**Kick-off: short flexible vacuum hose, nominal bore 100**

Our vacuum line customers need a short flexible hose between pump and chamber. Rigid pipe passes on pump vibration, needs exact alignment and strains the ports when it warms up. We expect to sell 1,000 a year as a mid-priced catalogue item: cost matters, but a leaking hose costs the customer more than the hose itself.

**What it connects to**
- ISO-K 100 ports to ISO 1609 at both ends: flanges 130 mm across and 12 mm thick, at any angle about the axis.
- Standard centring rings, with lips 101.7 mm across that enter up to 4 mm.
- Standard claw clamps, which need 15 mm free behind each flange, in to 110 mm diameter.
- On some ports, a loose bolting collar held on the flange's rim by a 3 mm round wire.
- The gap in the line, less the two seals, is 250 mm, face to face. Lines run side by side, so the straight hose must stay within 130 mm diameter.

**What it must do**
- Clear bore of at least 85 mm throughout.
- Take up 25 mm of shortening, 12 mm of lengthening, a 12 degree bend or a 5 mm sideways offset, each on its own.
- Last 5,000 full strokes from shortest to longest.
- Work from atmosphere down to 1e-8 mbar, with 1 bar outside. Leak rate below 1e-8 mbar l/s, and no pockets that release trapped gas into the line.
- Load each port with no more than 1,500 N along the axis. The ports are anchored.
- Run at 120 °C, with occasional bakes at 150 °C.
- Weigh no more than 2 kg, so that one fitter can hold it while placing the clamps.

It works indoors and carries dry air, nitrogen and argon. Customers clean it with alcohol. Processes and suppliers are open.

The designer's answer:

## What the vacuum and the pipework ask

Three demands pull against each other. The wall must move 37 mm in all, stand 1 bar from outside, and not pull too hard on the ports. The ends must give the clamps room, which takes length from the flexible part.

With 12 mm of flange and 15 mm of claw room at each end, at most 250 − 2 × 27 = 196 mm is left to flex.

## Choosing the flexible wall

| Option | At the brief's limits | Verdict |
|---|---|---|
| Plastic hose with a wire spiral | Softens and gives off gas at 120 to 150 °C | Out |
| Edge-welded metal bellows | At an assumed 1 mm per diaphragm pair, 37 pairs and 73 ring seams | Moves well, but too many seams for a mid-priced hose |
| Formed metal bellows | One long seam, plus the ring welds at its ends | Chosen |

The bellows has 20 ring-shaped folds at 8.75 mm pitch, 175 mm in all. They run from 99 mm inside to 118 mm outside, within the 130 mm limit. Crests and roots are equally wide, with 1 mm corners. I draw the bellows as the room its folds move in, with 2.75 mm at each end that is trimmed off after forming.

I rate it for 30 mm shorter, 15 mm longer or 15 degrees of bend. Shortening by 30 mm closes each fold by 1.5 mm, against a gap of about 4 mm between crests. The other movements convert to axial stroke:

- **Bend of 12 degrees:** 0.209 × 54.25 mm mean radius = 11.4 mm.
- **Offset of 5 mm:** 3 × 108.5 × 5 / 175 = 9.3 mm at the end folds.

Both are below the 15 mm stretch rating.

## Why the wall is 0.2 mm

Pressure sets the lower limit. A fold's flank spans 9.3 mm, so 1 bar bends it to 0.1 × 9.3² / (2 × 0.2²) = 108 MPa. Annealed 304L yields at about 170 MPa cold and 130 MPa at 150 °C. A 0.1 mm wall would see over 400 MPa.

Port load sets the upper limit. Vacuum on the 108.5 mm mean diameter pulls the ports together with 0.1 × 9,250 mm² = 925 N. I estimate the spring rate at 11 to 16 N/mm, still to be measured. Stretching by 15 mm then adds up to 240 N, 1,165 N in all. Stiffness goes with the cube of the wall, so 0.4 mm would give at least 88 N/mm. A 12 mm stretch would then load the ports with about 1,980 N, over the limit.

The ports are anchored, so tie rods and braid are left out.

## Making room for the claws

Folds directly behind the flange would stand 118 mm across where the claws need to reach in to 110 mm. A plain neck, 107.5 mm outside, keeps them apart. It leaves 23.9 mm of straight tube behind each flange.

Flange and neck could be one turned piece. That end is 38.9 mm long and would start as 1.7 kg of hollow bar for 0.7 kg of finished steel. As two pieces, the blanks weigh about 0.85 kg before cutting allowances. One more ring weld is the price, and I accept it.

The neck's wall is 4.05 mm. The 2 kg limit lets me keep that from stock tube without turning it thin.

## Joining 0.2 mm to 4 mm without a leak

The bellows ends in a straight cuff, 3 mm deep in the neck's bore. Welding a bare cuff edge to the neck would need a perfect fit, and the seam would flex with the first fold. A support ring inside the cuff solves both: it rounds the cuff and clamps it against the neck.

Ring and two plies measure 99.08 + 0.4 = 99.48 mm in a 99.4 mm bore, so the fit is 0.08 mm tight. Warming the neck by 130 °C opens it by 17e-6 × 130 × 99.4 = 0.22 mm, enough to slip it on. The ring narrows the passage to 97.5 mm, which the brief allows.

All four ring welds are made from the bore. A weld on the outside would leave the flange socket open to the vacuum as a gas pocket. From the bore, the sockets and the cuffs' laps in the necks open to air. The flange weld is 1 mm deep and 3 mm behind the centring recess, to keep heat from the seal face. The cuff weld is 0.6 mm deep and fuses ring, cuff edge and neck together.

The thinnest section beside that weld is the cuff itself. Even the full 1,165 N would pull it to 1,165 / (0.2 × π × 99.2) = 19 MPa, bending not included.

## Pieces, steel and processes

Everything is 304L. The gases are dry and alcohol doesn't attack it, so a more resistant grade isn't needed, and the low carbon content suits the welds.

| Piece | Count | Process | What it asks of the shape |
|---|---|---|---|
| Flange | 2 | Turned from hollow bar | Seal face and recess cut last, in one chucking |
| Neck | 2 | Stock tube, skimmed and parted | Plain bore, square end |
| Support ring | 2 | Turned and parted from stock tube | Lead-in at one end, square weld edge |
| Bellows | 1 | Strip rolled and seam welded, then hydroformed | Even pitch, 1 mm corners, spare ends to trim |

At 2,000 flanges a year, turning needs no tooling of its own beyond soft jaws. The bellows does need split dies, but its crests are only 1.19 times the bore, a modest stretch for annealed tube.

The hose contains no bought parts, only stock. Centring rings, O-rings, claws and collars belong to the line.

## Welding order

1. Degrease all seven pieces.
2. Seat each neck on its flange's shoulder and weld from the bore.
3. Leak test both ends.
4. Press a support ring into each cuff, flush with its edge.
5. Warm the first end to 150 °C, slip it over the cuff to a stop in the jig, let it cool, purge with argon and weld.
6. Fit the second end likewise, with the faces parallel. Weld through its own mouth, about 36 mm in.
7. Clean, dry, helium test and cap.

## Check against the brief

| Target | Verdict |
|---|---|
| ISO-K 100, centring ring, claws, collar wire | Met: 130 × 12 mm flange, 102.2 × 4.5 mm recess, back groove and 3 mm rim groove |
| 15 mm free for claws | Met: 23.9 mm |
| 250 mm long, within 130 mm diameter | Met: 250 mm; flanges 130 mm, bellows 118 mm |
| Bore 85 mm | Met: 97.5 mm at the support rings |
| Movements | Met in geometry: −30 / +15 mm, 15 degrees; offset by calculation |
| Less pump vibration passed on than by rigid pipe | Not shown; to be measured on a running pump, with a check that the folds don't resonate |
| 5,000 strokes | To be tested; rated for 10,000 |
| 1 bar outside | Met at rest by calculation, with 108 MPa in the flanks; at full travel to be tested |
| Leak rate and working vacuum | To be tested; every hose gets a helium leak test |
| No gas pockets | Met at sockets and neck laps, which open to air; the tight ring laps open to the bore, and their gas release is to be tested |
| Port load 1,500 N | 1,165 N calculated; spring rate to be tested |
| 120 °C, bakes at 150 °C | Met by the all-steel hose; the line's O-rings need their own rating |
| 2 kg | Met: 1.7 kg |
| Mid-range cost | Not costed; bellows, dies, turning and welding must be priced before release |

**Weak spots I accept**
- Full travel takes the folds past yield. Beyond about 15 mm the hose keeps some set, and its life is a number of strokes.
- It has no travel stop; the pipework must limit the movement.
- The thin wall dents easily and isn't repairable. Wet chlorine compounds would pit it.

design.py (build123d, millimetres) builds the pieces and their assembly, and ends with product, the parts list, where each made piece names the folder of its shop programs. Its other words: bodies: what moves as one, the first standing still; joins: how the copies of a body hold; joints: a tree, each at 0 in the pose drawn; holds_by: the pair that keeps a setting, or hand, or load; flexible: thin and springy; springs: their two ends; order: each copy with the way it comes from, and how far; show: about six seconds of the product at work; stands: false if it is held, hung or bolted down; mounted: what a wall, door or bench holds; flexes: a piece that bends as the hinge; part_of: the larger machine; yearly: how many are made in a year; spec: the ratings, loads, sizes and flows of such a product; turn: leaves its place by turning.

FILE: design.py
"""Flexible vacuum hose, ISO-K 100 x 250: a formed bellows, with a support ring, a neck and a flange at each end."""
from math import radians, tan

from build123d import *


LENGTH = 250  # face to face
BREAK = 0.3  # on turned edges; those that are welded stay square

# Flange: ISO-K 100 to ISO 1609; depths run from the seal face, but the claw groove's from the back
FLANGE_D, FLANGE_T = 130, 12
RECESS_D, RECESS_DEPTH = 102.2, 4.5  # takes the ISO 100 centring ring
CLAW_D, CLAW_DEPTH = 125, 2  # the claw groove runs in to the neck
RIM_GROOVE_R = 1.5  # takes the wire ring of a loose ISO-F collar
RIM_CHAMFER = 0.8
SOCKET_AT = 7.5  # shoulder that seats the neck
SOCKET_PLAY = 0.2  # slip fit on the neck

# Neck: a plain tube that takes the cuff in its bore
NECK_D = 107.5
NOSE = 3  # chamfer that leaves the first convolution room to flex
MOUTH_R = 0.5  # leads the cuff in

# Bellows: whole convolutions between two straight cuffs at root diameter
BELLOWS_D, BELLOWS_BORE = 118, 99
FOLDS, FOLDED_L = 20, 175
FOLD_R = 1  # at each side of crests and roots, which are equally wide and flat between
PLY = 0.2
CUFF_L = 3  # lies in the neck
TRIM = 2.75  # cut off each end after forming
SQUEEZE, STRETCH, BEND = 30, 15, 15  # rated movements, each on its own

# Support ring: rounds the cuff and clamps it in the neck, so that the weld has no gap and doesn't flex
RING_BORE, RING_L = 97.5, 4
RING_TIGHT = 0.08  # ring and ply in the neck's bore; the cuff is formed up to 0.2 small, and the ring sizes it
RING_LEAD, RING_LEAD_ANGLE = 1, 15

BORE = BELLOWS_BORE + 2 * PLY  # of necks and flanges
RING_D = BELLOWS_BORE + RING_TIGHT
RING_TIP_D = RING_D - 2 * RING_LEAD * tan(radians(RING_LEAD_ANGLE))
PITCH = FOLDED_L / FOLDS
FORMED_L = FOLDED_L + PITCH
BELLOWS_L = FORMED_L - 2 * TRIM
NECK_L = (LENGTH - BELLOWS_L) / 2 + CUFF_L - SOCKET_AT
SOCKET_D = NECK_D + SOCKET_PLAY
CLAW_FLOOR = FLANGE_T - CLAW_DEPTH
RIM_GROOVE_AT = FLANGE_T / 2
AXIS_Z = FLANGE_D / 2
STEEL = "stainless steel 304L"


def corners(sketch, *places):
    """The corners of a half section that lie at the given (radius, height)."""
    return [sketch.vertices().sort_by_distance((r, z, 0))[0] for r, z in places]


def make_flange():
    rim, recess, bore, socket, claw = (d / 2 for d in (FLANGE_D, RECESS_D, BORE, SOCKET_D, CLAW_D))
    with BuildPart() as flange:
        with BuildSketch(Plane.XZ) as section:
            Polygon((recess, 0), (rim, 0), (rim, FLANGE_T), (claw, FLANGE_T), (claw, CLAW_FLOOR),
                    (socket, CLAW_FLOOR), (socket, SOCKET_AT), (bore, SOCKET_AT),
                    (bore, RECESS_DEPTH), (recess, RECESS_DEPTH), align=None)
            chamfer(corners(section, (rim, 0), (rim, FLANGE_T)), RIM_CHAMFER)
            chamfer(corners(section, (recess, 0), (bore, RECESS_DEPTH), (claw, FLANGE_T), (socket, CLAW_FLOOR)), BREAK)
            with Locations((rim, RIM_GROOVE_AT)):
                Circle(RIM_GROOVE_R, mode=Mode.SUBTRACT)
            fillet(corners(section, (rim, RIM_GROOVE_AT - RIM_GROOVE_R), (rim, RIM_GROOVE_AT + RIM_GROOVE_R)), BREAK)
        revolve(axis=Axis.Z)
    return flange.part


def make_neck():
    bore, tube = BORE / 2, NECK_D / 2
    with BuildPart() as neck:
        with BuildSketch(Plane.XZ) as section:
            Polygon((bore, 0), (tube, 0), (tube, NECK_L), (bore, NECK_L), align=None)
            chamfer(corners(section, (tube, 0)), BREAK)
            chamfer(corners(section, (tube, NECK_L)), NOSE)
            fillet(corners(section, (bore, NECK_L)), MOUTH_R)
        revolve(axis=Axis.Z)
    return neck.part


def make_support_ring():
    bore, seat, tip = RING_BORE / 2, RING_D / 2, RING_TIP_D / 2
    with BuildPart() as ring:
        with BuildSketch(Plane.XZ) as section:
            Polygon((bore, 0), (seat, 0), (seat, RING_L - RING_LEAD), (tip, RING_L), (bore, RING_L), align=None)
            chamfer(corners(section, (bore, RING_L)), BREAK)
        revolve(axis=Axis.Z)
    return ring.part


def make_bellows():
    # The room that the convolutions move in; each cuff includes its TRIM, and is finished flush with its ring
    root, cuff, crest, nose = BELLOWS_BORE / 2, BORE / 2, BELLOWS_D / 2, NECK_D / 2 - NOSE
    foot, first, middle = TRIM + CUFF_L, PITCH / 2, FORMED_L / 2
    with BuildPart() as bellows:
        with BuildSketch(Plane.XZ) as section:
            Polygon((root, 0), (cuff, 0), (cuff, foot), (nose, foot), (nose + foot - first, first),
                    (crest, first), (crest, middle), (root, middle), align=None)
            fillet(corners(section, (crest, first)), FOLD_R)
        revolve(axis=Axis.Z)
        mirror(about=Plane.XY.offset(middle))
    return bellows.part


def on_axis(y):
    return (0, y, AXIS_Z)


if __name__ == "__main__":
    flange, neck, ring, bellows = make_flange(), make_neck(), make_support_ring(), make_bellows()
    assembly = Compound(children=[
        Location(on_axis(LENGTH / 2), (90, 0, 0)) * flange,  # Flange-1
        Location(on_axis(LENGTH / 2 - SOCKET_AT), (90, 0, 0)) * neck,  # Neck-1
        Location(on_axis(BELLOWS_L / 2), (90, 0, 0)) * ring,  # Support ring-1
        Location(on_axis(FORMED_L / 2), (90, 0, 0)) * bellows,  # Bellows-1
        Location(on_axis(-BELLOWS_L / 2), (-90, 0, 0)) * ring,  # Support ring-2
        Location(on_axis(SOCKET_AT - LENGTH / 2), (-90, 0, 0)) * neck,  # Neck-2
        Location(on_axis(-LENGTH / 2), (-90, 0, 0)) * flange,  # Flange-2
    ])

product = {
    "name": "Flexible vacuum hose ISO-K 100 x 250",
    "yearly": 1000,
    "part_of": "vacuum line",
    "stands": False,
    "mounted": ["Flange-1"],  # in use both flanges are clawed to anchored ports, which bear 930 N of vacuum pull
    "pieces": {
        "Flange": {"folder": "flange", "material": STEEL, "finish": "stainless steel"},
        "Neck": {"folder": "neck", "material": STEEL, "finish": "stainless steel"},
        "Support ring": {"folder": "support_ring", "material": STEEL, "finish": "stainless steel"},
        "Bellows": {"folder": "bellows", "material": STEEL, "finish": "stainless steel", "flexible": True},
    },
    "bodies": {"fixed end": ["Flange-1", "Neck-1", "Support ring-1", "Bellows-1"],
               "free end": ["Flange-2", "Neck-2", "Support ring-2"]},
    "joins": [
        ["Neck-1", "Flange-1", "weld"],  # laser from the bore, 1 deep, so that recess and seal face stay true
        ["Neck-2", "Flange-2", "weld"],
        ["Support ring-1", "Bellows-1", "press"],  # flush with the cuff's trimmed edge
        ["Support ring-2", "Bellows-1", "press"],
        # The neck, warmed to 150 C, slips over the cuff to a stop in the jig and shrinks tight. One laser seam from
        # the bore, 0.6 deep, fuses ring, cuff edge and neck; the lap in the neck opens to air
        ["Bellows-1", "Neck-1", "weld"], ["Support ring-1", "Neck-1", "weld"],
        ["Bellows-1", "Neck-2", "weld"], ["Support ring-2", "Neck-2", "weld"],
    ],
    # The hose has no stops or guide: the pipework moves the free end and ends its travel
    "joints": [{"name": "flex", "type": "turn-slide", "on": "fixed end", "moves": "free end", "at": on_axis(0),
                "axis": [0, -1, 0], "about": [0, 0, 1], "flexes": "Bellows-1", "holds_by": "load",
                "range": {"slide": [-SQUEEZE, STRETCH], "turn": [-BEND, BEND]}}],
    # About 11 N/mm, for 10,000 full strokes; like any formed hose it keeps some set, beyond about 15 mm
    "springs": [{"copy": "Bellows-1", "from": ["fixed end", on_axis(BELLOWS_L / 2)],
                 "to": ["free end", on_axis(-BELLOWS_L / 2)]}],
    "order": [
        {"put": ["Flange-1"]},
        {"put": ["Neck-1"], "from": [0, -1, 0], "travel": 20},
        {"group": "hose", "steps": [{"put": ["Bellows-1"]},
                                    {"put": ["Support ring-1"], "from": [0, 1, 0], "travel": 20},
                                    {"put": ["Support ring-2"], "from": [0, -1, 0], "travel": 20}]},
        {"put": ["@hose"], "from": [0, -1, 0], "travel": 20},
        {"group": "end", "steps": [{"put": ["Flange-2"]}, {"put": ["Neck-2"], "from": [0, 1, 0], "travel": 20}]},
        {"put": ["@end"], "from": [0, -1, 0], "travel": 20},
    ],
    "show": [
        {"move": {"flex.slide": -SQUEEZE}, "seconds": 1},
        {"move": {"flex.slide": STRETCH}, "seconds": 1.2},
        {"move": {"flex.slide": 0}, "seconds": 0.6},
        {"move": {"flex.turn": BEND}, "seconds": 0.9},
        {"move": {"flex.turn": -BEND}, "seconds": 1.4},
        {"move": {"flex.turn": 0}, "seconds": 0.9},
    ],
    # Each hose is helium tested to 1e-8 mbar l/s after cleaning
    "spec": {
        "size": [LENGTH, FLANGE_D, FLANGE_D],
        "mates": [["Flange-1", "ISO-K100 flange", on_axis(LENGTH / 2), [0, 1, 0]],
                  ["Flange-2", "ISO-K100 flange", on_axis(-LENGTH / 2), [0, -1, 0]]],
        "vacuum": ["Flange-1", "Neck-1", "Support ring-1", "Bellows-1", "Support ring-2", "Neck-2", "Flange-2"],
        "mbar": 1e-8, "bake_c": 200, "range_c": [0, 150], "grams": 1700,
        "loads": [{"in": "Bellows-1", "bar": -1}],
        "flows": [{"of": "vacuum", "bar": -1, "in": on_axis(LENGTH / 2 - RECESS_DEPTH),
                   "out": on_axis(RECESS_DEPTH - LENGTH / 2), "bore": RING_BORE}],
    },
}
